Town drainage crews still send people into sewer manholes to shovel out silt, and sewer gas kills some of them. They need a manhole cleaning robot: a machine that two people wheel along the street to an open manhole, and that clears the silt while everyone stays above ground. One operator with a few days' training must see the work, control it and be warned of gas. If power fails or a stop button is pressed, nothing may drop.

Crews already carry a small single-phase generator and a compressor that delivers 7 bar; the machine may use either or both. It works outdoors, in rain and in sewage. The part that goes below must work submerged. It is washed down daily and repaired in a municipal workshop.

Towns buy by tender, so cost matters, but safety comes first: a middle-priced product. The maker is a small machinery firm with its own metal and assembly shops, and ordinary suppliers of castings, mouldings, forgings, machined parts, electronics and catalogue components.

| Need | Target or limit |
|---|---|
| Volume | 100 a year |
| Clear manhole opening | 600 mm |
| Shaft in which it must steady itself | 900 mm bore |
| Working depth below the road | 9 m |
| Reach from the shaft's centre line | 600 mm |
| Scraping force at full reach | 60 N |
| Silt in one lift | 30 kg |
| Time to raise a load from 9 m | 75 s |
| Size on the street, wheels trailing | 1,600 x 1,000 x 1,950 mm |
| Mass, for lifting onto a truck by four people | 80 kg |
| Electrical supply | 230 V, 16 A plug, 750 W at most |
| Street use | survives a kerb struck at walking pace |

**Design reasoning**

**What has to go down the hole**

The depth decides the layout. Suction from the street is the simplest idea, but the atmosphere holds up only 10.3 m of water. Slurry of density 1.3 stops at 7.9 m, short of the 9 m asked. A rigid boom also fails. A 60 x 3 mm steel tube 9 m long, pushed sideways with 60 N at its end, bends by about 0.3 m, half the reach I need. So the tool travels to the silt. A wheeled stand stays on the road with hoist, console and mains, and a diving unit hangs from a rope.

A hanging unit swings, so it must brace itself. Four legs on the diagonals, 360 mm long and hinged 95 mm from the rope, carry 100 mm wheels. Folded to 12 degrees they measure 2 x (95 + 360 sin 12° + 50) = 440 mm across. Spread to 88 degrees they reach 1,010 mm, which covers the 900 mm shaft.

A plain grab on the rope would be simpler than an arm with a bucket. But with its halves wide open, my bucket reaches only some 335 mm to each side, and the silt lies out to 600 mm. So an arm rakes the silt in and a two-part bucket takes it up. Both hang on one turret that turns half a turn each way. The hoses then need a loop instead of rotary joints.

**Pushing, raking and turning**

The compressor is there, so the linear movements use air cylinders. They are light and give way when a leg meets a wall. Closed-centre valves hold them when the supply goes. A leg's 25 mm cylinder gives 0.9 x 491 mm² x 0.7 MPa = 309 N. Its smallest lever is 45 mm, so the leg has 14 N m at worst. In a 900 mm shaft the lever is 65 mm, and each wheel presses on the wall with about 105 N.

The shoulder has a 40 mm cylinder. In its weaker direction it gives 695 N on 66 mm, nearly 46 N m, of which I count on 44. With the arm extended, the scoop's tip is 587 mm below the shoulder, which leaves about 75 N. The scoop's own cylinder gives 10.5 N m on 146 mm, or 72 N. The extension has 150 mm of stroke and pulls with 260 N. Its guide bushes stand 80 mm apart, and 75 N at the tip loads them with nearly 690 N in all. At a friction of 0.3 that drags with about 210 N. The 2.5 kg or so that hang on it take 25 N more, so whether it moves at full load is to be tested; if not, it needs a wider bore.

No cylinder turns a full circle, so the swing has a 1.5 N m stepper and a 15:1 worm gearbox of about 70%, 16 N m at best, of which I count on 13. I choose a worm that runs backward. A dead unit can be hauled up to the neck and its turret turned with a pole until the legs can fold. Two 6005 bearings, 33 mm between centres, take the scraping load: 75 N x 626 / 33 is about 1.4 kN on the lower one, well within a 6005's static rating of some 5.8 kN. A fixed stainless spindle passes an air hose and a cable through its 16 mm bore.

Each bucket half has a 32 mm cylinder that shuts it with 507 N x 97 mm = 49 N m. I estimate that wet sludge opens it with 32 N m. The cylinders have 3 mm of stroke left when the lips meet, so they press the halves together.

**The stand and the way down**

A bought 125 kg hoist with brake and upper limit switch lifts at 10 m a minute. The unit is about 29 kg and the silt 30 kg, which leaves 66 kg for conduit, water and mud that sticks. The rated 1,226 N and the hoist's own 11 kg, at the middle of the 392 mm hoist beam, give 131 N m. On its 1,364 mm³ that is 96 MPa, in S235. Each 25.4 x 1.2 mm roof tube carries half of load and hoist, about 670 N, over 500 mm. Alone it would see nearly 160 MPa, so knee braces meet it 58 mm from the middle.

The frame is welded from round and box tube. At 100 a year, saws, notchers and a few bending dies pay, and press tools or castings don't. The U-shaped legs over the axles take the kerbs. I estimate a kerb at walking pace at about 240 N m. In S355, a 25.4 x 1.6 mm tube yields at 670 mm³ x 355 MPa = 238 N m, so the legs have a 2.5 mm wall, good for 939 mm³ x 355 MPa = 333 N m.

Air, 48 V, 12 V, data and video go down in one 40 mm conduit. A reel for it would be some 440 mm across and need rotary connections. Instead the conduit is bought coiled and lies in flat layers on four arms of the diving unit. Turns lift off as it descends and settle back as it rises. About 11.3 m serves 10.7 m at full depth.

Mains stays in the stand, behind a 30 mA breaker. Either stop button drops the contactor: the hoist brakes, the valves centre and the air line is vented. Cameras and gas alarm stay live after a stop, but not in a power cut, so the crew needs a gas detector of its own as well.

**Making and servicing it**

Covers are laser-cut and folded 5052 aluminium, powder coated. Bucket and scoop are stainless, because they scrape and stay wet. The sealed body is aluminium box tube with plates, frames and a boss welded on. The seats of the hatches and the spindle are machined after welding. Pivot blocks are sawn from flat bar, which leaves only holes to machine. Pins are turned stainless, most of them in polymer bushes, and held by clips, so a town workshop can change them. Leg plates and hatches are routed phenolic laminate. Hoist, castors, cylinders, valves, gearbox, cameras and screens are bought.

One side frame is welded first, then the cross members, the other side, the tower and the axles. After coating come castors, hoist, cabinets and console. The diving unit is built on the bench: body, turret on its spindle, arm, bucket, legs. It is leak-tested and hooked on. To open a body hatch, two leg cylinders are unpinned at their feet.

**Check against the brief**

The model that follows lacks the changes I ask for below. Wheel brakes, shoulder, bucket, conduit plug, sealed stand electrics, gas sounder and certified electrics hold up its release.

- Opening 600 mm: met. The conduit's coils lie off the rope's line, so the whole unit needs about 490 mm.
- Shaft 900 mm: the legs reach it, but steadiness is missed. The wheels roll freely up and down the wall, so only weight and rope resist leaning under the scoop's push. 60 N x 0.63 m below the wheels is 38 N m, for which the unit's 284 N must hang 0.13 m off the rope's line. The wheels need brakes, of a kind still to be worked out. Along a diagonal only two of them resist, 0.9 m apart and pressed on with 105 N each, so they need a friction of 38 / (0.9 x 105) = 0.4; steadiness on a wet wall is to be tested.
- Depth 9 m: met. 10 m of rope puts the bucket's lips 9.9 m down.
- Reach 600 mm: missed level with the bucket's lips, where the scoop's tip gets about 555 mm out. From some 50 mm above them it is met; the most is 710 mm, about 270 mm up. The shoulder must sit 45 mm further out; its room beside the folded legs, and under the spread ones when the turret swings, has to be worked out.
- Scraping 60 N: the cylinders give about 72 N; without wheel brakes the unit leans too far under it, and whether it still does with them is to be tested. Sideways the swing gives only 13 N m / 0.71 m = 18 N. The buyer must say whether 60 N are needed there too; that would take a drive of 43 N m.
- Silt 30 kg: the hoist is sized for it, but the bucket is too short for wet silt; the filling is to be tested. Up to the drain slots the bucket holds about 14 litres, some 23 kg, so 30 kg needs firm silt heaped toward the rim. For wet silt the bucket must be 1.3 times as long; sludge then opens it with 42 N m, still under 49. The added 71 mm can only go away from the arm, and there the turret plate that carries the hinges would block a body camera's view; a new place for that camera has to be worked out.
- Raising: met, 54 s from 9 m against 75.
- Size: met, about 1,445 x 825 x 1,750 mm against 1,600 x 1,000 x 1,950, with the work lamp as the highest point.
- Mass 80 kg: missed. Frame 27, castors 9, covers 10, hoist 11, electrics 8 and diving unit 29 make about 94 kg without conduit and cables, so more than 23 kg for each of four people. The conduit must unplug from the stand, so that the diving unit is lifted alone: 94 - 29 leaves 65 kg before the stand's cables. Whether two lifts will do is a question to the buyer. The plug for its air, power, data and video, and room for it at the cabinet, are to be worked out. With its coils the unit is 1.3 m tall, and the stand's sides are open only 0.89 m up, so it must be tipped to come out; that is to be tried.
- Supply: the inlet fits. Hoist 529 W, 12 V side 104 W and 48 V side 67 W make 700 W before supply losses. That stays within 750 only if both supplies are at least 78% efficient: not shown, to be measured.
- Kerb: the U legs hold on paper, 240 N m against 333. The axles, notched 11 mm deep under them, have yet to be worked out; both are to be tested.
- Nothing drops on a stop or power cut: the hoist's brake and the closed valves hold; how long the cylinders hold against leakage is to be tested.
- Submerged work: to be tested.
- Rain and daily washing: not shown. The inlet is only IP44, and hoist, pendant, lamps, computer, screens and buttons have no stated protection; sealed ones must be found, then hosed down in a test.
- Operator: cameras and screens show the work, but the gas alarm has no sounder yet and needs one. Whether a few days' training suffice is to be tried.
- Volume of 100 a year: met by processes without part-specific press tools or moulds. Price: not costed.

Other weak spots stay open. The bucket's guards pass under the legs only when these are well spread, so the controller blocks the swing below 30 degrees. The hoist doesn't measure depth; the operator judges it by camera, and if that fails in murky water, the drum needs an encoder. The settling of the conduit's coils needs trials. Nothing below is rated for explosive gas, so the crew must ventilate first and obey the alarm. That one I can't accept: everything electrical below must be certified for zone 1, at a cost, size and mass to be worked out.

design.py (build123d, millimetres) builds the pieces and their assembly, and ends with product, the parts list, where each made piece names the folder of its shop programs. Its other words: bodies: what moves as one, the first standing still; joins: how the copies of a body hold; joints: a tree, each at 0 in the pose drawn; stops: copies that meet at the end of a range; loops: pins that close a linkage; couples: gears, screws, belts and cables; cables: drawn only; order: each copy with the way it comes from, and how far; show: about six seconds of the product at work; digs: goes into the ground; carries: the load of its use; yearly: how many are made in a year; spec: the ratings, loads, sizes and flows of such a product; drives: what moves each axis; tools: tool points with their payload; unit: two parts of one bought reducer or screw. Part 1 of 5:

FILE: design.py
"""Bandicoot V2.0 manhole cleaning robot: a wheeled stand with hoist and console, and a diving unit with four legs, an arm and a bucket."""

import math
from contextlib import contextmanager
from functools import cache

from build123d import *


X, Y, Z = Vector(1, 0, 0), Vector(0, 1, 0), Vector(0, 0, 1)
UPRIGHT = Plane.XZ.location  # a linkage is drawn flat, pins along z, and stood up by this
FLIP = Rot(180, 0, 0)
FACING = 90  # all is laid out with x from the console to the handlebar, and then turned so far, which brings the console to -y


def polar(length, degrees):
    return Vector(length, 0, 0).rotate(Axis.Z, degrees)


def heading(way):
    return math.degrees(math.atan2(way.Y, way.X))


def tan(degrees):
    return math.tan(math.radians(degrees))


def xz(x, z):
    return Vector(x, 0, z)


def at_height(a, b, z):
    """The point of the line a to b that is z high."""
    return a + (b - a) * ((z - a.Z) / (b.Z - a.Z))


def mirror_y(point):
    return Vector(point.X, -point.Y, point.Z)


def swept(pivot, foot, head, length):
    """How far, in whole tenths of a degree, a link turns about pivot when the cylinder from foot to head is drawn in to length."""
    a, b = (foot - pivot).length, (head - pivot).length
    return math.floor(10 * ((foot - pivot).get_angle(head - pivot) - math.degrees(math.acos((a * a + b * b - length * length) / (2 * a * b))))) / 10


def grid(xs, ys):
    return [(x, y) for x in xs for y in ys]


# ---------------------------------------------------------------- stock
WALL = 1.2
TUBE_D, BRACE_D, AXLE_D, HANDLE_D = 25.4, 19.05, 34.925, 22.225
RAIL_W, RAIL_H = 31.75, 44.45
TUBE = {"type": "tube", "d": TUBE_D, "wall": WALL}
LEG_TUBE = {**TUBE, "wall": 2.5}
BRACE = {"type": "tube", "d": BRACE_D, "wall": 1}
AXLE = {"type": "tube", "d": AXLE_D, "wall": 1.6}
HANDLE = {"type": "tube", "d": HANDLE_D, "wall": WALL}
GUARD_TUBE = {"type": "tube", "d": 12.7, "wall": 1}
RAIL = {"type": "box", "w": RAIL_W, "h": RAIL_H, "wall": WALL, "r": 2}
ARCH = {**RAIL, "w": RAIL_H, "h": RAIL_W}
LIGHT_ARCH = {**ARCH, "wall": 1}  # the rear one, which the tower doesn't stand on
SQUARE = {**RAIL, "h": RAIL_W}
FRONT_RAIL = {**RAIL, "h": 50.8, "wall": 1}
DECK_CROSS = {**RAIL, "wall": 1}
BOW = {**RAIL, "w": 25.4, "h": 76.2, "wall": 1}
BEAM = {**RAIL, "h": 25.4, "wall": 1.6}
SILL_BAR = {**RAIL, "w": 19.05, "h": 19.05}
SOCKET_D, CORNER_NOTCH_D = 25.797, 26.194  # 1 1/64 and 1 1/32 inch drills
EAR = 5.5  # a notched tube ends this far short of an equal tube's axis
FOIL, LIGHT, THIN, SHEET, STOUT, TAB, PLATE, THICK = 0.76, 0.91, 1.21, 1.52, 1.9, 2.28, 4.76, 6.35
BEND_R = 2  # inside radius of all folds that aren't given their own
EDGE_BREAK = 0.2  # of the large sheets' cut edges; 0 gives a sheet as it is cut, before brushing
GLAND_HOLE, GROMMET_HOLE = 25.4, 20  # for an M25 gland and a standard grommet

# The holes in each gland's sealing insert, one to each lead or hose: diameter and place
GLAND_SQUARE = grid((-4, 4), (-4, 4))
MAINS_HOLES, HOIST_HOLES = [(9, (0, 0))], [(9, (0, 3.5)), (5, (0, -5.5))]
POWER_HOLES, ROOF_HOLES = ([(d, spot) for spot in GLAND_SQUARE] for d in (6, 4))
CONDUIT_HOLES = [(12, (0, -6)), (8, (-8, 6)), (6, (7, 7))]  # bus and video, power, air
SPINDLE_HOLES = [(6, (4.8, 0)), (8, (-3.8, 0))]
HOSE_SPOT, SENSOR_SPOT = 5, 9.5
FLANK_HOLES = [(4, (0, 0)), *[(6, spot) for spot in grid((-HOSE_SPOT, HOSE_SPOT), (-HOSE_SPOT, HOSE_SPOT))], *[(3, spot) for spot in grid((0,), (-SENSOR_SPOT, SENSOR_SPOT))]]
PILOT, TAPPING_CLEAR = 3.2, 4.6  # for 4.2 tapping screws in steel
CLINCH_HOLE = 5.4  # for M4 clinch nuts in aluminium
M4_CLEAR, M5_CLEAR, M6_CLEAR, M8_CLEAR, M10_CLEAR = 4.5, 5.5, 6.6, 9, 11
LEAD_IN = 0.5  # chamfer of bushes and of the seats of bushes and dowels
DOWEL_FLOAT, DOWEL_PLAY = 0.5, 0.04  # the first dowel of each pair stands in a slot: its room each way along the pair's line, and its play across it

# ---------------------------------------------------------------- stand: lower frame
SIDE = 250  # middle of each side frame
INSIDE, OUTSIDE = SIDE - RAIL_W / 2, SIDE + RAIL_W / 2
DECK_Z, DECK_END = 970, 586
DECK_MID = DECK_Z - RAIL_H / 2
FRONT_POST_X, REAR_POST_X, POST_TOP = -328, 163, 1147
FRONT_POST_Z, REAR_POST_Z = 860, 888
ARCH_Z = POST_TOP - RAIL_W / 2
FRONT_POST_FACE, FRONT_POST_BACK = FRONT_POST_X - RAIL_H / 2, FRONT_POST_X + RAIL_H / 2
REAR_POST_FACE, REAR_POST_BACK = REAR_POST_X - RAIL_H / 2, REAR_POST_X + RAIL_H / 2
FRONT_POST = xz(FRONT_POST_X, FRONT_POST_Z), xz(FRONT_POST_X, ARCH_Z)
REAR_POST = xz(REAR_POST_X, REAR_POST_Z), xz(REAR_POST_X, ARCH_Z)
DECK_RAIL = xz(REAR_POST_BACK, DECK_MID), xz(DECK_END, DECK_MID)
DECK_CROSS_XS = REAR_POST_BACK + RAIL_W / 2 + 2, DECK_END - RAIL_W / 2
NOSE_X, NOSE_Z, RAIL_SLOPE = -606, 944, 35.5
RAIL_HALF = RAIL_W / 2 / math.cos(math.radians(RAIL_SLOPE))  # half the sloping rail, measured upright


def rail_z(x):
    """Height of the sloping rail's middle."""
    return NOSE_Z + (x - NOSE_X) * tan(RAIL_SLOPE)


SLOPE_RAIL = xz(NOSE_X, NOSE_Z), xz(FRONT_POST_FACE, rail_z(FRONT_POST_FACE))
FRONT_X, REAR_X, U_Z, TUBE_R = -588, 572, 427, 45
FRONT_U = [xz(FRONT_X, 952), xz(FRONT_X, U_Z), xz(-458, U_Z), xz(-335, 815), xz(-335, FRONT_POST_Z - TAB)]
REAR_U = [xz(REAR_X, DECK_Z - RAIL_H), xz(REAR_X, U_Z), xz(437, U_Z), xz(393, 885), xz(393, DECK_Z - RAIL_H)]
CABINET_DIAGONAL = xz(FRONT_X, 575), xz(FRONT_POST_FACE, 878)
CABINET_X = FRONT_X - SILL_BAR["w"] / 2  # face of the two front bars
FRONT_RAIL_TOP, SILL_Z = 962, 622
BOW_OUT, BOW_R = 42, 64
BOW_Z = REAR_POST_Z + BOW["h"] / 2
BOW_PATH = [Vector(FRONT_POST_BACK, 0), Vector(FRONT_POST_BACK + 35, 0), Vector(FRONT_POST_BACK + 95, -BOW_OUT),
            Vector(REAR_POST_FACE - 95, -BOW_OUT), Vector(REAR_POST_FACE - 35, 0), Vector(REAR_POST_FACE, 0)]
CASTOR_X, CASTOR_Y, CASTOR_HEIGHT, WHEEL_D, TRAIL = 515, 355, 240, 200, 48
CASTOR_PLATE, CASTOR_BOLTS = (135, 110), grid((-52.5, 52.5), (-40, 40))  # standard top plate of a 200 mm castor
CASTORS = [(-CASTOR_X, -CASTOR_Y, -96), (CASTOR_X, -CASTOR_Y, -138), (-CASTOR_X, CASTOR_Y, -120), (CASTOR_X, CASTOR_Y, -142)]  # x, y, swivel
AXLE_Z, AXLE_R, AXLE_END = 408, 52, 408
AXLE_LOW = CASTOR_HEIGHT + PLATE + AXLE_D / 2
AXLE_HALF = [Vector(0, -AXLE_END, AXLE_LOW), Vector(0, -322, AXLE_LOW), Vector(0, -297, AXLE_Z)]
AXLE_PATH = AXLE_HALF + [mirror_y(p) for p in AXLE_HALF[::-1]]
PEG_Z, PEG_LENGTH = 555, 130
NAME_PLATE_Z, DECK_RING_X = 625, 299
APRON, APRON_TOP, APRON_SCREWS = (REAR_POST_BACK + 1, 408), 940, grid((205, 393), (932,))
CLIP_SCREWS = {"Rear post": xz(REAR_POST_X, 952), "Deck rail": xz(257, 956)}  # for cable clips inside the tubes, which aren't drawn
HANDLE_X, HANDLE_Y, HANDLE_R, HANDLE_GRIP = -471, -340, 35, 64
HANDLE_PATH = [Vector(HANDLE_X, -OUTSIDE, rail_z(HANDLE_X)), Vector(HANDLE_X, HANDLE_Y, rail_z(HANDLE_X)),
               Vector(-568, HANDLE_Y, 1135), Vector(-678, HANDLE_Y, 1052), Vector(-628, HANDLE_Y, 990)]

# ---------------------------------------------------------------- stand: tower
TOWER_Z, TOWER_LEAN, TOWER_KINK_Z, JUNCTION_Z, TOWER_REAR = 1638, 10, 1185, 1330, 162
TOWER_FRONT = FRONT_POST_X + (TOWER_Z - TOWER_KINK_Z) * tan(TOWER_LEAN)
HOOP = [xz(FRONT_POST_X, POST_TOP), xz(FRONT_POST_X, TOWER_KINK_Z), xz(TOWER_FRONT, TOWER_Z), xz(TOWER_REAR, TOWER_Z),
        xz(TOWER_REAR + (TOWER_Z - JUNCTION_Z) * tan(TOWER_LEAN), JUNCTION_Z), xz(634, 1050), xz(553, 958)]


def hoop_bend(k):
    """Middle of the hoop's bend k, the hoop's direction there, and the way to the bend's centre."""
    before, after = ((HOOP[i] - HOOP[k]).normalized() for i in (k - 1, k + 1))
    inward = (before + after).normalized()
    return HOOP[k] + inward * (TUBE_R / math.sin(math.radians(before.get_angle(after) / 2)) - TUBE_R), (after - before).normalized(), inward


ROOF_FRONT, ROOF_REAR, JUNCTION = (hoop_bend(k)[0] for k in (2, 3, 4))
ROOF_Z = ROOF_REAR.Z + TUBE_D / 2
SIDE_DIAGONAL = xz(FRONT_POST_BACK, 980), JUNCTION
STAY_Z, STAY_R = 1128, 38
STAY = [xz(FRONT_POST_BACK, STAY_Z), xz(-195, STAY_Z), at_height(*SIDE_DIAGONAL, 1090)]
KNEE_BRACE = at_height(HOOP[3], HOOP[4], 1530) - Y * SIDE, ROOF_REAR - Y * 58
REAR_BAR = at_height(HOOP[5], HOOP[6], 1008)
BAR_R = 38
BAR_HALF = [Vector(730, -372, 1153), Vector(698, -140, 1185), Vector(668, -90, 1108)]
HANDLEBAR = BAR_HALF + [mirror_y(p) for p in BAR_HALF[::-1]]
RISER, RISER_Y = (REAR_BAR, xz(BAR_HALF[2].X, BAR_HALF[2].Z)), 50
HOOD_TUBE = at_height(HOOP[4], HOOP[5], 1300) - Y * SIDE, (BAR_HALF[1] + BAR_HALF[2]) / 2
HOOD = Plane(xz(HOOD_TUBE[0].X, HOOD_TUBE[0].Z), x_dir=xz((HOOD_TUBE[1] - HOOD_TUBE[0]).X, (HOOD_TUBE[1] - HOOD_TUBE[0]).Z),
             z_dir=(HOOD_TUBE[1] - HOOD_TUBE[0]).cross(Y))
HOOD_SPLAY = heading(HOOD.to_local_coords(HOOD_TUBE[1]) + Y * SIDE)
HOOD_TABS, HOOD_SCREW_IN = (160, 367), 28  # along the tube, and inward of its axis
HOIST_Z, BAIL_Z, DRUM_R, HOIST_PLATE_T = 1520, 1452, 40, 3.42
HOIST_TOP = ROOF_REAR.Z - BEAM["h"] / 2 - HOIST_PLATE_T
HOIST_BOLTS = grid((-105, -15), (-36, 36))
GUARD_Y, GUARD_R, GUARD_TOP = 82, 30, HOIST_TOP - GUARD_TUBE["d"] / 2
GUARD_LOOP = [xz(-85, GUARD_TOP), xz(-192, GUARD_TOP), xz(-192, 1430), xz(146, 1430), xz(146, GUARD_TOP), xz(-35, GUARD_TOP)]
RING_XS = -174, 75
ROOF_SCREWS = grid((ROOF_FRONT.X, ROOF_REAR.X), (-140, 140))
STAND_CAMERA, FLOOD_LAMPS, YOKE_HOLES = (-65, -185), ((55, -165), (55, 165)), (-25, 25)
LAMP_TAB_T = 3.42
LAMP = Vector(212, 0, ROOF_REAR.Z + LAMP_TAB_T / 2)
ARCH_CLAMP, CONDUIT_D, CONDUIT_TOP = xz(ROOF_FRONT.X + ROOF_REAR.X - LAMP.X, LAMP.Z), 40, 1674  # the clamp holds the conduit's fixed end
CONDUIT_SOCKET, FITTING_HEIGHT, BAND_W, BAND_T = 20, 32, 12, 0.8

# ---------------------------------------------------------------- cabinets
STRIP, STRIP_Y = STOUT, OUTSIDE - 4  # weld strip behind each side panel
SIDE_PANEL_SCREWS = [(x, rail_z(x) - RAIL_HALF - 11) for x in (-560, -450)] + [(FRONT_POST_FACE - 9, 920)]
PANEL_SCREW_Y, PANEL_FOOT, PANEL_TAB_Z = 222, 619, 788
SILL_SCREWS = grid((-PANEL_SCREW_Y, 0, PANEL_SCREW_Y), (PANEL_FOOT + 6,))
FRONT_PANEL_SCREWS = SILL_SCREWS + grid((-PANEL_SCREW_Y, PANEL_SCREW_Y), (PANEL_TAB_Z,))
SILL_TOP = SILL_Z + SILL_BAR["h"] / 2
CABINET_BACK = [(CABINET_X + 1, SILL_TOP), (-532, SILL_TOP), (FRONT_POST_FACE, 865), (FRONT_POST_FACE, POST_TOP - 2)]
CABINET_SCREW_YS = -110, 110
UMBILICAL_PORT, ROOF_PORT, POWER_PORT = (-195, 1020), (190, 1092), (190, 1048)  # y, z in the cabinet's back
COMPUTER_AT, DUMP_VALVE_AT, FUSE_BLOCK_AT = (-30, 945), (10, 1065), (150, 915)
REGULATOR_AT = 80, 1005  # outside the cabinet, where it is read and set, and drains onto the road
FLOOR_TOP = DECK_Z + THIN
BOX_WALL_X, BOX_END = REAR_POST_BACK + 1, 541
BOX_TOP = [(518, FLOOR_TOP), (BOX_END, FLOOR_TOP), (560, 1014), (553, 1056), (517, 1062), (517, 1096), (192, POST_TOP + THIN), (166, POST_TOP + THIN)]
BOX_LID = Plane(xz(*BOX_TOP[6]), x_dir=xz(*BOX_TOP[5]) - xz(*BOX_TOP[6]), z_dir=(xz(*BOX_TOP[5]) - xz(*BOX_TOP[6])).cross(Y))
BOX_SIDE_SCREWS, BOX_SIDE_SCREW_Y = (60, 160, 260), 226
BOX_LAP_X, BOX_FOOT_X, BOX_SCREW_YS = 175, 526, (-150, 150)
FLOOR_SCREW_XS = 240, 470
UNIT_SCREWS = -20, 20
SUPPLY_48_AT, SUPPLY_12_AT, BREAKER_AT, CONTACTOR_AT, TERMINALS_AT = (312, 0), (243, 0), (400, 210), (425, 15), (420, -130)
BREAKER, CONTACTOR = (80, 90, 105), (100, 80, 90)  # each in its sealed case
BREAKER_FLAP, BREAKER_FLAP_Z = (56, 50), 68  # reached through a window in the far side
INLET_AT, EARTH_AT, WALL_PORT, HOIST_PORT = (470, 150), (490, -170), (205, 1030), (205, 1085)
INLET_GLAND, INLET_GLAND_HOLE = 20, 30  # M20 x 1.5, screwed into the inlet; it stands up through the floor
TOP_EARTH_AT, FRAME_EARTH, EARTH_TAB_REACH = (-190, 1079), Vector(DECK_END - RAIL_W - 16, -190, 940), 16

# ---------------------------------------------------------------- console and lid
CONSOLE_HALF, CONSOLE_SLOPE = 258, 40.4
PANEL = Plane(xz(-668, 1113), x_dir=xz(1, tan(CONSOLE_SLOPE)), z_dir=xz(-tan(CONSOLE_SLOPE), 1))
CONSOLE_BACK = FRONT_POST_FACE - THIN
CONSOLE = [(CONSOLE_BACK, 1120), (CONSOLE_BACK, 1152), (-318, 1326, 20), *[(p.X, p.Z, r) for p, r in ((PANEL.from_local_coords((394, 0)), 20), (PANEL.from_local_coords((-57, 0)), 28))],
           (-607, FRONT_RAIL_TOP), (-570, FRONT_RAIL_TOP)]
CONSOLE_FOOT_X = -582
CONSOLE_WALL = Plane(xz(-318, 1326) * 0.45 + xz(CONSOLE_BACK, 1152) * 0.55, x_dir=Y, z_dir=Y.cross(xz(-318, 1326) - xz(CONSOLE_BACK, 1152)))
BOARD_T, BOARD_POST, WASHER_M3 = 1.6, 10, 0.5
CONSOLE_BOARD, CONSOLE_BOARD_HOLES = (110, 64), grid((-51, 0, 51), (-28, 28))
BUS_PLUG, BUTTON_PLUGS = (-40, 20), grid((30, 0, -30), (-19,))  # on the console board
PANEL_SCREWS = grid((3, 278), (-228, 0, 228))
TOUCH_AT, TOUCH_SIZE = (140, 45), (138, 219)  # 10.1 inch
BUTTON_D, STOP_D, STOP_AT = 16.2, 22.3, (222, 203)  # standard 16 and 22 mm panel holes
PAIR_PITCH, PAIRS = 26, [(21, -159), (76, -113), (132, -116), (210, -114), (173, -165), (134, -216), (80, -207)]
WHITE_BUTTONS = PAIRS
YELLOW_BUTTONS = [(u + PAIR_PITCH, y) for u, y in PAIRS] + [(240, -210)] + [(23, y) for y in (159, 129, -39, -69)]
ROUND_BUTTONS = [(23, 45 + 33 * k) for k in (1, 0, -1)]
BLUE_BUTTONS = [(35, -199), (35, -227), (210, -210)]
GREEN_BUTTONS, RED_BUTTON = [(31, 203), (79, 203)], (160, 203)
HINGE_U, HINGE_N, LID_TURN, KNUCKLE_R = 316, 82, 130, 3.5
LEAF_SCREWS = {1: grid((12,), (-190, -70, 70, 190)), -1: grid((12,), (-170, -50, 50, 170))}  # of the fixed leaf and the lid's; their heads pass each other
LID_LENGTH, LID_RIM, LID_R = 322, 78, 40
LID_BACK, LID_SILL_X = -KNUCKLE_R - SHEET, 25
HINGE = PANEL.from_local_coords((HINGE_U, 0, HINGE_N))
LID = UPRIGHT * Pos(HINGE.X, HINGE.Z) * Rot(0, 0, CONSOLE_SLOPE + 180 - LID_TURN)  # x along the lid, y toward its rim
BEZEL_POST, BEZEL_T, BEZEL_SCREWS = 50, 3, grid((45, 275), (-225, 0, 225))
MONITOR_AT, MONITOR_SIZE = 165, (167, 296)  # 13.3 inch
STRUT_LOW, STRUT_ON_LID, STRUT_Y, STRUT_WASHER = (-591, 1151), (5, 51), 12.5, 1.6
LID_PORT = -175, 0  # in the console's rear wall
LID_GLAND_AT, LID_HANDLE_Y, LID_HANDLE_HALF = (95, 22), 60, 22
TRAY = UPRIGHT * Pos(-478, 1130, CONSOLE_HALF) * Rot(0, 0, 42)  # x along the tray, y up from its floor, z out from the console
TRAY_LENGTH, TRAY_WIDTH, TRAY_SCREWS = 250, 74, ((40, 46), (170, 46))
PENDANT = TRAY * Pos(SHEET, SHEET, TRAY_WIDTH / 2)

# ---------------------------------------------------------------- diving unit: body and legs
ROPE_X, ROPE_Y, DEPTH, RISE = -45, -DRUM_R, 10000, 15  # rope paid out, and wound in up to the limit switch, which trips with the coils still under the guard loops
ROPE_STOP_Z = BAIL_Z - 2 - RISE
LOWERED = 760  # degrees of the drum that bring the legs clear of the stand
DIVER = Pos(ROPE_X, ROPE_Y)
BODY = {"type": "box", "w": 114.3, "h": 114.3, "wall": 3.18, "r": 6}
BODY_Z, BODY_TOP, TOP_T, FLANGE_HALF = 680, 1000, 7.94, 63
BODY_HALF, UNDERSIDE = BODY["w"] / 2, BODY_Z - THICK
WINDOW_Z, WINDOW, WINDOW_R = 802, (80, 184), 10
HATCH_FRAME, FRAME_LIP, FRAME_STOCK, FRAME_T, FRAME_THREAD = (102, 206), 2, 9.53, 9, 7.5  # welded on round its outside, then faced and tapped blind
HATCH_SCREWS = grid((-46.5, 46.5), (-90, -30, 30, 90)) + grid((0,), (-98.5, 98.5))
SEAL_LINE, SEAL_R, SEAL_CORD, SEAL_GROOVE = (82, 186), 11, 2.5, (3.175, 1.9)  # the hatch's O-ring, squeezed by a quarter
MOTOR_BOARD, MOTOR_BOARD_HOLES = (74, 170), grid((-33, 33), (-81, 0, 81))
UMBILICAL_PLUG, GAS_PLUG, CAMERA_PLUGS, VALVE_PLUG, TURRET_PLUG = (-15, -68), (20, -76), grid((28, -28), (-48,)), (0, 32), (3.8, 67)  # on the motor board
SENSOR_PLUGS = grid((24, -24), (67,))  # on the motor board, each for two legs
ISLAND, ISLAND_Y, ISLAND_Z, ISLAND_PORT_PITCH = (72, 84, 16), -20, 760, 8.5  # the legs' manifold stands on a bridge, with its valves toward their hatch
BRIDGE_W, BRIDGE_T = 24, 3.42
VENT, VENT_HOLE, VENT_Z, VENT_REACH = 12, 12.4, 790, 15  # M12 x 1.5 non-return valves in both flanks
BODY_CAMERA_Z, BODY_GLAND_Z, CAMERA_HOLES = 735, 850, ((-26, -9), (-26, 9))
TOP_GLAND_AT, GAS_POD_AT, BODY_GLAND, BONDED_SEAL = (31, -31), (-28, -30), 32, 1.5
BODY_GLAND_HOLE = 32.5
COIL_R, COIL_PITCH, COIL_LAYERS, COIL_SEAT = 200, 40.5, 5, 1160  # two turns to a layer; the lowest turn lies on the coil arms
COIL_AT = -27, 15  # from the rope: the stack passes down between the arch rails
COIL_ROD, COIL_ROD_R, COIL_ROD_HOLE = {"type": "round", "d": 7.938}, 20, 8.2
COIL_ARM = [xz(92, BODY_TOP), xz(92, COIL_SEAT - COIL_ROD["d"] / 2), xz(215, COIL_SEAT - COIL_ROD["d"] / 2)]  # one over each leg

# Headed pins run in polymer bushes and are held by DIN 6799 clips: pin, laser-cut hole, bush, head and spacers, groove, clip, its thickness
PIN_8 = dict(d=8, hole=8.4, bush=10, head=12.5, groove=6, clip=12, t=0.7)
PIN_12 = dict(d=12, hole=12.4, bush=14, head=15.6, groove=9, clip=18.5, t=1.1)
PIN_HOLE, BUSH_D, BUSH_LENGTH, BUSH_FLANGE, BUSH_PRESS = PIN_8["hole"], PIN_8["bush"], 10, 1, 0.06
PIN_FIT, END_PLAY, SIDE_PLAY, HINGE_PLAY = 0.05, 0.6, 0.4, 0.8
LEG_WAYS, LEG_ANGLES, LEG_RANGE = (-45, 45, 135, -135), (41, 56, 43, 50), (12, 88)  # round the rope, and out from plumb
LEGS_CLEAR = 30  # the turret passes under the legs from this angle on; the controller, which reads each leg's cylinder, folds them further only with the swing at 0
LEG_ROOT, LEG_LENGTH, LEG_LUG = Vector(95, 975), 360, Vector(56, 33)
LEG_INSIDE, LEG_WEB, LEG_COVER_END, LEG_COVER_SCREW = 36, 50, 298, (275, 5)
LEG_HALF = LEG_INSIDE + PLATE + THIN
LEG_WHEEL_D, LEG_WHEEL_W = 100, 44
ROOT_BLOCK, ROOT_HALF, ROOT_SCREWS = {"type": "rect", "w": 25.4, "h": 38.1}, LEG_INSIDE - BUSH_FLANGE - SIDE_PLAY, (-20, 20)
FORK, FORK_LENGTH, FORK_PIN, FORK_SCREWS = {"type": "channel", "w": 25.4, "h": 31.75, "wall": 3.2}, 25.4, 22, (-6.5, 6.5)
LEG_FOOT = Vector(132, BODY_Z + FORK_PIN)

# Double-acting air cylinders, 7 bar: bore, rod, stroke, barrel, its length, pin to pin when drawn in, width of the rear eye, first port, pins at foot and rod,
# and how far from the ports its position sensor is strapped on
BARREL_START, NOSE_D, NOSE_LENGTH, ROD_EYE_W, PORT_HEIGHT = 17, 22, 16, 12, 12
LEG_CYLINDER = dict(bore=25, rod=10, stroke=80, d=30, length=142, closed=225, eye=18.2, port=12, pins=(PIN_8, PIN_12), sensor=35)
SHOULDER_CYLINDER = dict(bore=40, rod=14, stroke=100, d=46, length=166, closed=237, eye=18.2, port=12, pins=(PIN_8, PIN_12), sensor=-40)
SLIDE_CYLINDER = dict(bore=25, rod=10, stroke=150, d=30, length=212, closed=None, eye=0, port=12, nose=22)
SCOOP_CYLINDER = dict(bore=32, rod=12, stroke=50, d=38, length=116, closed=195, eye=18.2, port=12, pins=(PIN_12, PIN_12), ports_turned=45, sensor=40)
BUCKET_CYLINDER = dict(bore=32, rod=12, stroke=100, d=38, length=166, closed=235, eye=38.2, port=45, pins=(PIN_8, PIN_8), sensor=35)
ROD_D = SLIDE_CYLINDER["rod"]
NOSE_NUT, SENSOR_W, SENSOR_H, SENSOR_SPARE = 8, 7, 6, 10  # a sensor is that much longer than the stroke
SHOULDER_OUT = SHOULDER_CYLINDER["closed"] + SHOULDER_CYLINDER["stroke"]  # right out, it stops the arm at plumb
BUCKET_SPARE = 3  # stroke that is left when the lips meet: it takes up the pins' play of 0.7, and the cylinders press the halves together
BUCKET_OUT = BUCKET_CYLINDER["closed"] + BUCKET_CYLINDER["stroke"] - BUCKET_SPARE

# ---------------------------------------------------------------- diving unit: swing
TURRET_Z, HOUSING_TOP, HOUSING_D, SPIGOT_D = 522, 585, 76, 52
BEARING_BORE, BEARING_D, BEARING_W = 25, 47, 12  # 6005
UPPER_BEARING_Z, LOWER_BEARING_Z, SEAL_Z, SLEEVE_Z, SLEEVE_D = 568, 535, 526, 517, 32
GEARBOX_H, GEARBOX_PILOT, WORM_Y, WORM_RATIO, MOTOR_X = 60, 3, -40, 15, 55  # the pilot stands in the bearings' bore
GEARBOX_TOP = HOUSING_TOP + GEARBOX_H
WORM_Z, HUB_TOP, HUB_D = HOUSING_TOP + GEARBOX_H / 2, GEARBOX_TOP + 2, 40
HUB_STEP, HUB_SEAL_GAP = 33, 1.15  # an O-ring on this step shuts the hub and its keyway
SPINDLE_END, SPINDLE_BORE, FLANGE_D, FLANGE_T, PILOT_D = 505, 16, 68, 8, 36
TAB_WASHER_T, TAB_W, TAB_SLOT_W, TAB_SLOT_FLOOR = 1, 5, 5.2, 9.7  # DIN 70952 for M24: its inner tab lies in a slot of the spindle's thread
SLOTTED_NUT_D, SLOTTED_NUT_H, NUT_SLOT_W, NUT_SLOT_DEPTH = 38, 7, 5.5, 2.3  # DIN 70852 M24 x 1.5
BOSS_D, BOSS_SPIGOT, BOSS_TOP_D, BOSS_H, BOSS_THREAD = 78, 74, 64, 20, 16  # welded into the body's floor; the flange's screws end blind in it
SPINDLE_TOP, SPINDLE_GLAND, SPINDLE_GLAND_DEPTH = UNDERSIDE + BOSS_H, 25, 13  # M25 x 1.5
KEY_W, KEY_H, KEY_LENGTH, KEYWAY_DEPTH = 8, 5, 32, 3.1  # DIN 6885-3, low form, for a 25 shaft
FLANGE_SCREWS = [tuple(polar(26, 45 + 90 * k))[:2] for k in range(4)]
HOUSING_SCREWS = [tuple(polar(32.5, 45 + 90 * k))[:2] for k in range(4)]
MOTOR_SCREWS = grid((-23.57, 23.57), (-23.57, 23.57))  # NEMA 23
JUNCTION_BOX_AT, TURRET_VALVES_AT, HOSE_HOLE_AT, ARM_CAMERA_AT = (-76, 0), (109, -28), (53, 0), (-98, -72)
VALVE_PITCH, VALVE_PORT_ZS, VALVE_FITTING = 16, (7, 19), 5
CLIP_SCREW_SPOTS, CLIP_HOSES, CLIP_RISE, CLIP_FOOT = HOUSING_SCREWS[:2], (17, 24), 5.5, 2.5  # two clips on the gearbox hold the extension's hoses away from the legs
ARM_VALVES = {"scoop": (-2, -1), "near bucket": (-1, -1), "extension": (0, 1), "far bucket": (1, 1), "shoulder": (2, 1)}  # each valve's place in the row, and the side of its two ports

# ---------------------------------------------------------------- diving unit: arm
SHOULDER = Vector(-145, TURRET_Z + 12.7)
SHOULDER_BLOCK, SHOULDER_SCREWS = {"type": "rect", "w": 44.45, "h": 25.4}, grid((22,), (-16, 16))
DOWEL_D, DOWEL_LENGTH, SHOULDER_DOWELS = 8, 20, grid((22,), (-30, 30))  # they take the cylinder's push and twist, the one beside the cylinder in a round hole
FORK_PACKER = {"type": "rect", "w": 31.75, "h": 15.875}  # lifts the shoulder cylinder over the far anchor
CRANK, SHOULDER_CYLINDER_Y, SHOULDER_FOOT_Z = polar(84, 120), 66.5, TURRET_Z + FORK_PACKER["h"] + FORK_PIN
SHOULDER_FOOT = Vector(SHOULDER.X + CRANK.X + math.sqrt(SHOULDER_OUT ** 2 - (SHOULDER.Y + CRANK.Y - SHOULDER_FOOT_Z) ** 2), SHOULDER_FOOT_Z)
SHOULDER_RANGE = swept(SHOULDER, SHOULDER_FOOT, SHOULDER + CRANK, SHOULDER_CYLINDER["closed"])
ARM_INSIDE, ARM_WEB = 42, 32
ARM_HALF = ARM_INSIDE + PLATE + THIN
GUIDE_BLOCK, GUIDE_TOP, GUIDE_Y, GUIDE_D, GUIDE_LENGTH = {"type": "rect", "w": 31.75, "h": 25.4}, 291, 26, 12.7, 255
SLIDE_NOSE_Z = GUIDE_TOP + NOSE_NUT + 1  # the barrel is screwed in until its ports face the cover, and locked there by its nose nut
GUIDE_BUSH, GUIDE_BUSH_D = 16, 15  # two to each rod, 80 apart
UPPER_GUIDE, UPPER_GUIDE_Z, UPPER_GUIDE_INSIDE = {"type": "rect", "w": 31.75, "h": 25.4}, 349, 15.5
GUIDE_Z = GUIDE_TOP - GUIDE_BLOCK["h"] / 2
GUIDE_SCREW_XS = -10.5, 10.5
GUIDE_HOLES, UPPER_GUIDE_SCREWS = grid(GUIDE_SCREW_XS, (-7, 7)), grid(GUIDE_SCREW_XS, (UPPER_GUIDE_Z - SHOULDER.Y,))
GUIDE_SCREWS = [(x, GUIDE_Z - SHOULDER.Y + y) for x, y in GUIDE_HOLES]
SLIDE_BLOCK, SLIDE_TOP, SLIDE_HALF = {"type": "rect", "w": 50.8, "h": 31.75}, 260, 32.4
WRIST, MAST_T = Vector(-122, 240), 3.04
MAST_SCREWS = [(SHOULDER.X + x - WRIST.X, 11) for x in (-8, 8)]
MAST_DOWELS, MAST_DOWEL_D, MAST_DOWEL_LENGTH = [(-32, -4.5), (5, 13.5)], 6, 12  # 41 apart, they take the scoop cylinder's 32 N m with 530 N each
MAST_TOP, HORN, SCOOP_RANGE = Vector(14, 220), polar(35, -15), (-29, 58)  # from the wrist
SCOOP, SCOOP_HALF = [(-19, -35), (-48, -100), (36, -142)], 65  # back, heel and tip, from the wrist

# ---------------------------------------------------------------- diving unit: bucket
BUCKET_HINGE, BUCKET_FLARE = Vector(70, 497), 6.5
BUCKET_START, BUCKET_FACET, BUCKET_END = -68, 108, 168
LIP, SEAM_TOP = (tuple(Vector(-BUCKET_HINGE.X, y).rotate(Axis.Z, -BUCKET_FLARE))[:2] for y in (-388, -40))  # where the halves meet
BUCKET = [LIP, (9, -329), (58, -248), (58, -42)]  # lip, chin, knee and rim, from the hinge, square to the flared side
TEETH, TOOTH_REACH, TOOTH_ROOT, TOOTH_TAPER, TOOTH_PLAY = 13, 12, 2.5, 3, 0.3  # of both lips together: they cross like fingers, and each gap's root meets the other lip
BUCKET_LUG, BUCKET_ANCHOR_X = Vector(75, -126), 183  # the anchor is 25 further out, so that the turret turns all round
BUCKET_EYE = BUCKET_HINGE + BUCKET_LUG.rotate(Axis.Z, BUCKET_FLARE)
BUCKET_ANCHOR = Vector(BUCKET_ANCHOR_X, BUCKET_EYE.Y + math.sqrt(BUCKET_OUT ** 2 - (BUCKET_ANCHOR_X - BUCKET_EYE.X) ** 2))
BUCKET_RANGE = swept(BUCKET_HINGE, BUCKET_ANCHOR, BUCKET_EYE, BUCKET_CYLINDER["closed"])
LUG_PAD, LUG_PAD_HALF = (-92, -215), 26
HINGE_BLOCK, HINGE_BLOCK_T, HINGE_BLOCK_SCREWS = {"type": "rect", "w": 31.75, "h": 12.7}, 12.7, (-40, 40)
HINGE_BLOCK_XS = BUCKET_START + BUSH_FLANGE + HINGE_PLAY + HINGE_BLOCK_T / 2, BUCKET_END - BUSH_FLANGE - HINGE_PLAY - HINGE_BLOCK_T / 2
ANCHOR_BLOCK, ANCHOR_START, ANCHOR_HALF = {"type": "rect", "w": 50.8, "h": 31.75}, 80, 19.5
ANCHOR_SCREWS, ANCHOR_SCREW_Z = (ANCHOR_START + 10, ANCHOR_START + 40), TURRET_Z + 23
TURRET_HALF, SKIRT_X, SKIRT_HALF, SKIRT_SCREWS = 88, 97, 53, grid((-38, 38), (78,))
CLEVIS_INSIDE, LEG_GUARD_INSIDE, BUCKET_GUARD_INSIDE = 22, 23, 28

# Each pin's size, and what it spans between its head and its clip.
PINS = {"Leg pin": (PIN_8, 2 * LEG_HALF), "Wheel pin": (PIN_8, 2 * (LEG_INSIDE + PLATE)), "Fork pin": (PIN_8, FORK["w"]), "Wrist pin": (PIN_8, 2 * (LEG_INSIDE + MAST_T)),
        "Anchor pin": (PIN_8, 2 * (BUCKET_GUARD_INSIDE + THIN)), "Clevis pin": (PIN_8, 2 * (CLEVIS_INSIDE + TAB)),
        "Shoulder pin": (PIN_12, 2 * ARM_HALF), "Crank pin": (PIN_12, ARM_INSIDE + PLATE + SHOULDER_CYLINDER_Y + ROD_EYE_W / 2),
        "Mast pin": (PIN_12, 2 * (SLIDE_HALF + MAST_T)), "Horn pin": (PIN_12, 2 * (LEG_INSIDE + MAST_T)),
        "Leg rod pin": (PIN_12, 2 * LEG_HALF)}  # 97 MPa at the 900 N of a diving unit that is set down on two spread legs
HINGE_PIN_D, HINGE_GRIP = 7.938, BUCKET_END - BUCKET_START + 2 * SHEET  # one pin through both blocks, which can't cock in its bushes
# Each spacer's size, and the gap that it fills beside a cylinder's eye.
SPACERS = {"Eye spacer": (PIN_12, LEG_INSIDE - ROD_EYE_W / 2), "Clevis spacer": (PIN_8, CLEVIS_INSIDE - ROD_EYE_W / 2),
           "Mast spacer": (PIN_12, SLIDE_HALF - SCOOP_CYLINDER["eye"] / 2), "Crank spacer": (PIN_12, SHOULDER_CYLINDER_Y - ROD_EYE_W / 2 - ARM_INSIDE - PLATE)}


# ================================================================ sketches and features
def level(z):
    return Plane.XY.offset(z)


def side(y):
    """Drawn in x and z, facing the pendant side."""
    return Plane.XZ.offset(-y)


def end(x):
    """Drawn in y and z, facing the rear."""
    return Plane.YZ.offset(x)


def rounded(points, radii, closed):
    """Lines through points, each corner rounded by its radius."""
    corners, edges = [], []
    for k, (point, radius) in enumerate(zip(points, radii)):
        if radius and (closed or 0 < k < len(points) - 1):
            a, b = ((points[i % len(points)] - point).normalized() for i in (k - 1, k + 1))
            half = math.radians(a.get_angle(b) / 2)
            reach = radius / math.tan(half)
            corners.append([point + a * reach, point + (a + b).normalized() * (radius / math.sin(half) - radius), point + b * reach])
        else:
            corners.append([point])
    for corner, following in zip(corners, corners[1:] + corners[:closed]):
        if len(corner) > 1:
            edges.append(Edge.make_three_point_arc(*corner))
        if (following[0] - corner[-1]).length > 1e-6:
            edges.append(Edge.make_line(corner[-1], following[0]))
    return Wire(edges)


def poly(*corners, r=0):
    """A face with corners (x, y), or (x, y, radius)."""
    return Face(rounded([Vector(*c[:2]) for c in corners], [c[2] if len(c) > 2 else r for c in corners], True))


def rect(x0, x1, y0, y1, r=0):
    return poly((x0, y0), (x1, y0), (x1, y1), (x0, y1), r=r)


def centred(width, height, r=0, at=(0, 0)):
    return rect(at[0] - width / 2, at[0] + width / 2, at[1] - height / 2, at[1] + height / 2, r)


def symmetric(*half, r=0):
    """A face from its corners on one side of the x axis."""
    return poly(*half, *[(x, -y, *rest) for x, y, *rest in half[::-1]], r=r)


def disc(d, at=(0, 0)):
    return Face(Wire.make_circle(d / 2, Plane((*at, 0))))


def hexagon(flats):
    return poly(*[tuple(polar(flats / math.sqrt(3), 60 * k))[:2] for k in range(6)])


def belt(*wheels):
    """A face wrapped anticlockwise round circles (x, y, radius); radius 0 is a corner, a negative one a hollow."""
    runs, edges = [], []
    for (x, y, r), (u, v, s) in zip(wheels, wheels[1:] + wheels[:1]):
        out = heading(Vector(u - x, v - y)) - math.degrees(math.acos((r - s) / math.hypot(u - x, v - y)))
        runs.append((Vector(x, y) + polar(r, out), Vector(u, v) + polar(s, out)))
    for (a, b), (following, _) in zip(runs, runs[1:] + runs[:1]):
        edges.append(Edge.make_line(a, b))
        if (following - b).length > 1e-6:
            edges.append(Edge.make_tangent_arc(b, b - a, following))
    return Face(Wire(edges))


def slot(a, b, width):
    return belt((*a, width / 2), (*b, width / 2))


def dowel_slot(dowels):
    """The ends of the first dowel's slot, which points at the second dowel: their distance may scatter, and both still bear across it."""
    first, second = (Vector(*spot) for spot in dowels)
    return [tuple(first + (second - first).normalized() * reach)[:2] for reach in (-DOWEL_FLOAT, DOWEL_FLOAT)]


def folded(points, thickness, r=BEND_R):
    """The section of a folded sheet that lies to the left of the line through points; a third number is that fold's inside radius."""
    line = [Vector(*p[:2]) for p in points]
    ways = [(b - a).normalized() for a, b in zip(line, line[1:])]
    near, far = [], []
    for k, point in enumerate(line):
        before, after = ways[max(k - 1, 0)], ways[min(k, len(ways) - 1)]
        across = Z.cross(before + after).normalized()
        other, turn = point + across * (thickness / across.dot(Z.cross(before))), before.cross(after).Z
        inside = points[k][2] if len(points[k]) > 2 else r
        radii = (0, 0) if abs(turn) < 1e-9 else (inside + thickness, inside) if turn > 0 else (inside, inside + thickness)
        near.append((point.X, point.Y, radii[0]))
        far.append((other.X, other.Y, radii[1]))
    return poly(*near, *far[::-1])


def profile(section):
    """The face of a stock section."""
    if section["type"] == "tube":
        return Face(disc(section["d"]).outer_wire(), [disc(section["d"] - 2 * section["wall"]).outer_wire()])
    if section["type"] == "round":
        return disc(section["d"])
    w, h, wall, r = section["w"], section["h"], section.get("wall"), section.get("r", 0)
    if section["type"] == "box":
        return Face(centred(w, h, r).outer_wire(), [centred(w - 2 * wall, h - 2 * wall, r - wall).outer_wire()])
    if section["type"] == "channel":
        return poly((-w / 2, 0), (w / 2, 0), (w / 2, h), (w / 2 - wall, h), (w / 2 - wall, wall), (wall - w / 2, wall), (wall - w / 2, h), (-w / 2, h))
    return centred(w, h, r)


def pad(plane, faces, depth, both=False, mode=Mode.ADD):
    """Sketches faces on plane and extrudes them."""
    with BuildSketch(plane) as sketch:
        add(faces)
    extrude(sketch.sketch, depth, dir=plane.z_dir, both=both, mode=mode)


def cut(plane, faces, depth, both=False):
    pad(plane, faces, depth, both, Mode.SUBTRACT)


def trim(plane, face):
    """Keeps what lies within face, seen square to plane."""
    pad(plane, face, 1000, True, Mode.INTERSECT)


def holes(plane, spots, d, depth, both=False):
    cut(plane, [disc(d, tuple(spot)[:2]) for spot in spots], depth, both)


def spin(outline, plane=Plane.XY, mode=Mode.ADD):
    """Revolves an outline of (radius, height) corners, or a face, about the plane's normal."""
    with BuildSketch(Plane(plane.location * UPRIGHT)) as sketch:
        add(outline if isinstance(outline, Face) else poly(*outline))
    revolve(sketch.sketch, Axis(plane.origin, plane.z_dir), mode=mode)


def seats(plane, spots, d, half):
    """Reamed bores that reach half to each side of plane, with a lead-in at both mouths."""
    mouth = [(0, half), (d / 2 + LEAD_IN, half), (d / 2, half - LEAD_IN)]
    for spot in spots:
        spin(mouth + [(r, -z) for r, z in mouth[::-1]], Plane(plane.location * Pos(*spot)), Mode.SUBTRACT)


def break_edges(part, thickness, size):
    """Chamfers a sheet's rim and openings on both sides; round holes, which screws, pins and buttons cover, stay square."""
    if size:
        skin = [face for face in part.faces() if 2 * face.area / sum(edge.length for edge in face.edges()) > thickness]
        edges = [edge for face in skin for edge in face.edges()]
        chamfer([edge for edge in edges if edges.count(edge) == 1 and not edge.is_closed], size)


def bent(section, points, radius, across=None):
    """Sweeps a section through points, with bends of one radius."""
    way = points[1] - points[0]
    with BuildSketch(Plane(points[0], x_dir=across, z_dir=way) if across else Plane(points[0], z_dir=way)) as sketch:
        add(profile(section))
    sweep(sketch.sketch, rounded(points, [radius] * len(points), False))


def lying(line):
    """Where a straight bar lies: from the line's start, z along it, x level."""
    way = (line[1] - line[0]).normalized()
    across = Y if abs(way.Y) < 1e-6 else Z.cross(way)
    return Plane(line[0], x_dir=across, z_dir=way).location


def stock(section, line, before=0, beyond=0):
    """A straight bar along z. Gives the location that brings the stand's points into the bar's own."""
    pad(level(-before), profile(section), before + (line[1] - line[0]).length + beyond)
    return lying(line).inverse()


def mitre(local, point, outward):
    split(bisect_by=Plane(local * Plane(point, z_dir=outward).location), keep=Keep.BOTTOM)


def notch(local, point, way, d=TUBE_D, reach=80):
    """The saddle for a tube that passes through point."""
    cut(Plane(local * Plane(point, z_dir=way).location), disc(d), reach, both=True)


def pierce(local, points, way, d=PILOT, reach=3):
    """Holes through one wall of a tube."""
    for point in points:
        notch(local, point, way, d, reach)


def across(x, z, half):
    return Vector(x, -half, z), Vector(x, half, z)


# ================================================================ the welded frame
def post(line, screws=()):
    with BuildPart() as part:
        local = stock(RAIL, line, beyond=RAIL_W)
        mitre(local, line[1], Y + Z)
        pierce(local, [screw - Y * RAIL_W / 2 for screw in screws], Y)
    return part.part


def make_front_post():
    return post(FRONT_POST)


def make_rear_post():
    return post(REAR_POST, [CLIP_SCREWS["Rear post"]])


FRONT_ARCH, REAR_ARCH = across(FRONT_POST_X, ARCH_Z, SIDE), across(REAR_POST_X, ARCH_Z, SIDE)


def arch_rail(section, line, screws, way):
    with BuildPart() as part:
        local = stock(section, line, RAIL_W, RAIL_W)
        mitre(local, line[0], -Y - Z)
        mitre(local, line[1], Y - Z)
        pierce(local, screws, way)
    return part.part


def make_front_arch_rail():
    return arch_rail(ARCH, FRONT_ARCH, [Vector(FRONT_POST_FACE, y, ARCH_Z) for y in CABINET_SCREW_YS], X)


def make_rear_arch_rail():
    return arch_rail(LIGHT_ARCH, REAR_ARCH, [Vector(BOX_LAP_X, y, POST_TOP) for y in BOX_SCREW_YS], Z)


def make_sloping_rail():
    with BuildPart() as part:
        local = stock(SQUARE, SLOPE_RAIL, RAIL_W, RAIL_W)
        mitre(local, SLOPE_RAIL[0], -X)
        mitre(local, SLOPE_RAIL[1], X)
        notch(local, xz(FRONT_X, rail_z(FRONT_X) - RAIL_HALF), Z, SOCKET_D, 14)  # socket of the U leg
    return part.part


def make_deck_rail():
    with BuildPart() as part:
        local = stock(RAIL, DECK_RAIL)
        notch(local, at_height(HOOP[5], HOOP[6], DECK_Z), HOOP[5] - HOOP[6], SOCKET_D, 18)  # socket of the hoop
        pierce(local, [xz(x, DECK_Z) for x in FLOOR_SCREW_XS], Z)
        pierce(local, [CLIP_SCREWS["Deck rail"], *[xz(*spot) for spot in APRON_SCREWS]], Y, reach=RAIL_W)  # through both walls, to serve on either side
    return part.part


DECK_CROSSES = [across(x, DECK_MID, INSIDE) for x in DECK_CROSS_XS]
FRONT_CROSS = across(CABINET_X + RAIL_W / 2, FRONT_RAIL_TOP - FRONT_RAIL["h"] / 2, INSIDE)
SILL = across(FRONT_X, SILL_Z, SIDE)


def make_deck_cross_rail():
    with BuildPart() as part:
        stock(DECK_CROSS, DECK_CROSSES[0])
    return part.part


def make_front_cross_rail():
    with BuildPart() as part:
        local = stock(FRONT_RAIL, FRONT_CROSS)
        pierce(local, [Vector(CONSOLE_FOOT_X, y, FRONT_RAIL_TOP) for y in CABINET_SCREW_YS], Z)
    return part.part


def make_sill_bar():
    with BuildPart() as part:
        local = stock(SILL_BAR, SILL, -8.5, -8.5)
        for point in SILL:
            notch(local, point, Z)
        pierce(local, [Vector(FRONT_X, y, SILL_TOP) for y in CABINET_SCREW_YS], Z)
        pierce(local, [Vector(CABINET_X, y, z) for y, z in SILL_SCREWS], X)
    return part.part


def bent_tube(section, points, radius, across=None):
    with BuildPart() as part:
        bent(section, points, radius, across)
    return part.part


def make_front_u_leg():
    return bent_tube(LEG_TUBE, FRONT_U, TUBE_R)


def make_rear_u_leg():
    return bent_tube(LEG_TUBE, REAR_U, TUBE_R)


def make_hoop():
    return bent_tube(TUBE, HOOP, TUBE_R)


def make_handlebar():
    return bent_tube(TUBE, HANDLEBAR, BAR_R)


def make_side_bow():
    return bent_tube(BOW, BOW_PATH, BOW_R, Y)  # runs into the posts with a second bend


def make_guard_loop():
    return bent_tube(GUARD_TUBE, GUARD_LOOP, GUARD_R)


def make_near_handle():
    return bent_tube(HANDLE, HANDLE_PATH, HANDLE_R)


def make_far_handle():
    return bent_tube(HANDLE, [mirror_y(p) for p in HANDLE_PATH], HANDLE_R)


def make_axle():
    with BuildPart() as part:
        bent(AXLE, AXLE_PATH, AXLE_R)
        for y in (-SIDE, SIDE):
            notch(Location(), Vector(0, y, U_Z), X)
    return part.part


STAY_END = STAY[2] + (STAY[1] - STAY[2]).normalized() * 6


def make_stay():
    with BuildPart() as part:
        bent(BRACE, [*STAY[:2], STAY_END], STAY_R)
        notch(Location(), STAY[2], SIDE_DIAGONAL[1] - SIDE_DIAGONAL[0], BRACE_D, 30)
    return part.part

def make_cabinet_diagonal():
    with BuildPart() as part:
        local = stock(BRACE, CABINET_DIAGONAL, beyond=BRACE_D)
        notch(local, CABINET_DIAGONAL[0], Z)
        mitre(local, CABINET_DIAGONAL[1], X)
    return part.part


def make_side_diagonal():
    with BuildPart() as part:
        local = stock(BRACE, SIDE_DIAGONAL, before=BRACE_D)
        mitre(local, SIDE_DIAGONAL[0], -X)
        notch(local, JUNCTION, hoop_bend(4)[1])
    return part.part


ROOF_CROSS = across(ROOF_REAR.X, ROOF_REAR.Z, SIDE)
REAR_CROSS = across(REAR_BAR.X, REAR_BAR.Z, SIDE)


def make_roof_tube():
    """Notched into the hoops' corners."""
    _, way, inward = hoop_bend(3)
    with BuildPart() as part:
        local = stock(TUBE, ROOF_CROSS, -EAR, -EAR)
        for point in ROOF_CROSS:
            notch(local, point + inward * 0.5, way, CORNER_NOTCH_D)
        pierce(local, [Vector(x, y, ROOF_Z) for x, y in ROOF_SCREWS[2:]], Z)
    return part.part


def notched(section, line, first, second, ear=0):
    """A straight bar between two tubes that run along first and second."""
    with BuildPart() as part:
        local = stock(section, line, -ear, -ear)
        notch(local, line[0], first)
        notch(local, line[1], second)
    return part.part


def make_rear_tube():
    return notched(TUBE, REAR_CROSS, HOOP[5] - HOOP[6], HOOP[5] - HOOP[6], EAR)


def make_hoist_beam():
    return notched(BEAM, (ROOF_FRONT, ROOF_REAR), Y, Y, EAR)


def make_riser():
    return notched(BRACE, RISER, Y, Y)


FAR_KNEE_BRACE, FAR_HOOD_TUBE = [mirror_y(p) for p in KNEE_BRACE], [mirror_y(p) for p in HOOD_TUBE]


def make_right_knee_brace():
    return notched(BRACE, KNEE_BRACE, HOOP[3] - HOOP[4], Y, 2 * EAR)


def make_left_knee_brace():
    return notched(BRACE, FAR_KNEE_BRACE, HOOP[3] - HOOP[4], Y, 2 * EAR)


def make_near_hood_tube():
    return notched(BRACE, HOOD_TUBE, HOOP[5] - HOOP[4], BAR_HALF[1] - BAR_HALF[2])


def make_far_hood_tube():
    return notched(BRACE, FAR_HOOD_TUBE, HOOP[5] - HOOP[4], mirror_y(BAR_HALF[1] - BAR_HALF[2]))


PEG = Vector(0, 0, 0), Vector(0, -PEG_LENGTH, 0)


def make_peg():
    with BuildPart() as part:
        local = stock(TUBE, PEG, before=-EAR)
        notch(local, PEG[0], Z)
    return part.part


def plate(outline, thickness, *bores, edge_break=0):
    """A flat piece; each bore is (spots, diameter)."""
    with BuildPart() as part:
        pad(Plane.XY, outline, thickness)
        for spots, d in bores:
            holes(Plane.XY, spots, d, thickness)
        break_edges(part, thickness, edge_break)
    return part.part


def make_rail_cap():
    return plate(centred(RAIL_W - 0.5, RAIL_H - 0.5, 2), TAB, ([(0, 16)], 3))  # vent of the closed tube


def make_nose_cap():
    return plate(centred(RAIL_W - 0.5, 2 * RAIL_HALF - 0.5, 2), TAB)


def make_castor_plate():
    return plate(centred(*CASTOR_PLATE, 10), PLATE, (CASTOR_BOLTS, M10_CLEAR))


def make_hoist_plate():
    with BuildPart() as part:
        pad(Plane.XY, rect(-122, 2, -GUARD_Y - 8, GUARD_Y + 8, 6), HOIST_PLATE_T)
        cut(Plane.XY, [centred(100, 24, 6, (-60, y)) for y in (-62, 62)], HOIST_PLATE_T)
        holes(Plane.XY, HOIST_BOLTS, M8_CLEAR, HOIST_PLATE_T)
    return part.part


def make_lamp_tab():
    return plate(symmetric((ROOF_REAR.X + TUBE_D / 2 - LAMP.X, 24), (14, 14, 10)), LAMP_TAB_T, ([(0, 0)], M8_CLEAR))


def make_earth_tab():
    """The frame's own earth point."""
    return plate(symmetric((-10, 10, 4), (EARTH_TAB_REACH, 10)), TAB, ([(0, 0)], M4_CLEAR))


def make_hood_tab():
    return plate(poly((-11, BRACE_D / 2), (11, BRACE_D / 2), (11, HOOD_SCREW_IN + 8, 6), (-11, HOOD_SCREW_IN + 8, 6)), TAB, ([(0, HOOD_SCREW_IN)], PILOT))


def make_panel_tab():
    """Welded to a front leg, behind the front panel."""
    reach = SIDE - PANEL_SCREW_Y - math.sqrt((TUBE_D / 2) ** 2 - (FRONT_X - CABINET_X - TAB) ** 2)
    return plate(symmetric((-8, 10, 4), (reach, 10)), TAB, ([(0, 0)], PILOT))


def make_name_plate(edge_break=EDGE_BREAK):
    reach = SIDE - TUBE_D / 2
    with BuildPart() as part:
        pad(Plane.XY, centred(2 * reach, 110), FOIL)
        cut(Plane.XY, [centred(120, 88, 3, (x, 0)) for x in (-reach, reach)], FOIL)
        break_edges(part, FOIL, edge_break)
    return part.part


def make_panel_strip():
    def under(x, drop=0):
        return x, rail_z(x) - RAIL_HALF - drop
    outline = poly(under(-572), under(-572, 22), (*under(FRONT_POST_FACE - 17, 22), 3), (FRONT_POST_FACE - 17, 905), (FRONT_POST_FACE, 905), under(FRONT_POST_FACE))
    return plate(outline, STRIP, (SIDE_PANEL_SCREWS, PILOT))


# ================================================================ covers of the stand
def make_side_panel(edge_break=EDGE_BREAK):
    front, rear, low, rise = -584, FRONT_POST_FACE - 2, 588, 1.23
    with BuildPart() as part:
        pad(Plane.XY, poly((front, low), (rear, low + (rear - front) * rise), (rear, rail_z(rear) - RAIL_HALF - 2), (front, rail_z(front) - RAIL_HALF - 2), r=2), THIN)
        feet = [(x, low + 9 + (x - front) * rise) for x in range(-578, -365, 13)]
        feet += [(x, z + (x + 383) * rise) for x, z in grid((-383, -370), range(897, 1040, 45))]
        cut(Plane.XY, [poly((x, z), (x + 6, z + 6 * rise), (x + 6, z + 38), (x, z + 38 - 6 * rise)) for x, z in feet], THIN)
        holes(Plane.XY, SIDE_PANEL_SCREWS, TAPPING_CLEAR, THIN)
        break_edges(part, THIN, edge_break)
    return part.part


def make_apron(edge_break=EDGE_BREAK):
    return plate(rect(*APRON, REAR_POST_Z + 8, APRON_TOP, 3), THIN, (APRON_SCREWS, TAPPING_CLEAR), edge_break=edge_break)


def make_front_panel(edge_break=EDGE_BREAK):
    with BuildPart() as part:
        pad(Plane.XY, rect(-INSIDE, INSIDE, PANEL_FOOT, 924, 3), LIGHT)
        holes(Plane.XY, FRONT_PANEL_SCREWS, TAPPING_CLEAR, LIGHT)
        break_edges(part, LIGHT, edge_break)
    return part.part


def unit_holes(*units):
    return [(x + step, y) for x, y in units for step in UNIT_SCREWS]


def make_cabinet_back(edge_break=EDGE_BREAK):
    back = end(FRONT_POST_FACE)
    with BuildPart() as part:
        pad(side(0), folded(CABINET_BACK, THIN), INSIDE - 2, both=True)
        holes(level(SILL_TOP), grid((FRONT_X,), CABINET_SCREW_YS), TAPPING_CLEAR, THIN)
        holes(back, grid(CABINET_SCREW_YS, (ARCH_Z,)), TAPPING_CLEAR, -THIN)
        holes(back, unit_holes(COMPUTER_AT, REGULATOR_AT, DUMP_VALVE_AT, FUSE_BLOCK_AT), M4_CLEAR, -THIN)
        for port, d in ((UMBILICAL_PORT, 40.4), (ROOF_PORT, GLAND_HOLE), (POWER_PORT, GLAND_HOLE), (REGULATOR_AT, 16)):
            holes(back, [port], d, -THIN)
        break_edges(part, THIN, edge_break)
    return part.part


FLOOR_UNIT_HOLES = unit_holes(SUPPLY_48_AT, SUPPLY_12_AT, BREAKER_AT, CONTACTOR_AT, TERMINALS_AT)
INLET_HOLES = unit_holes(INLET_AT)
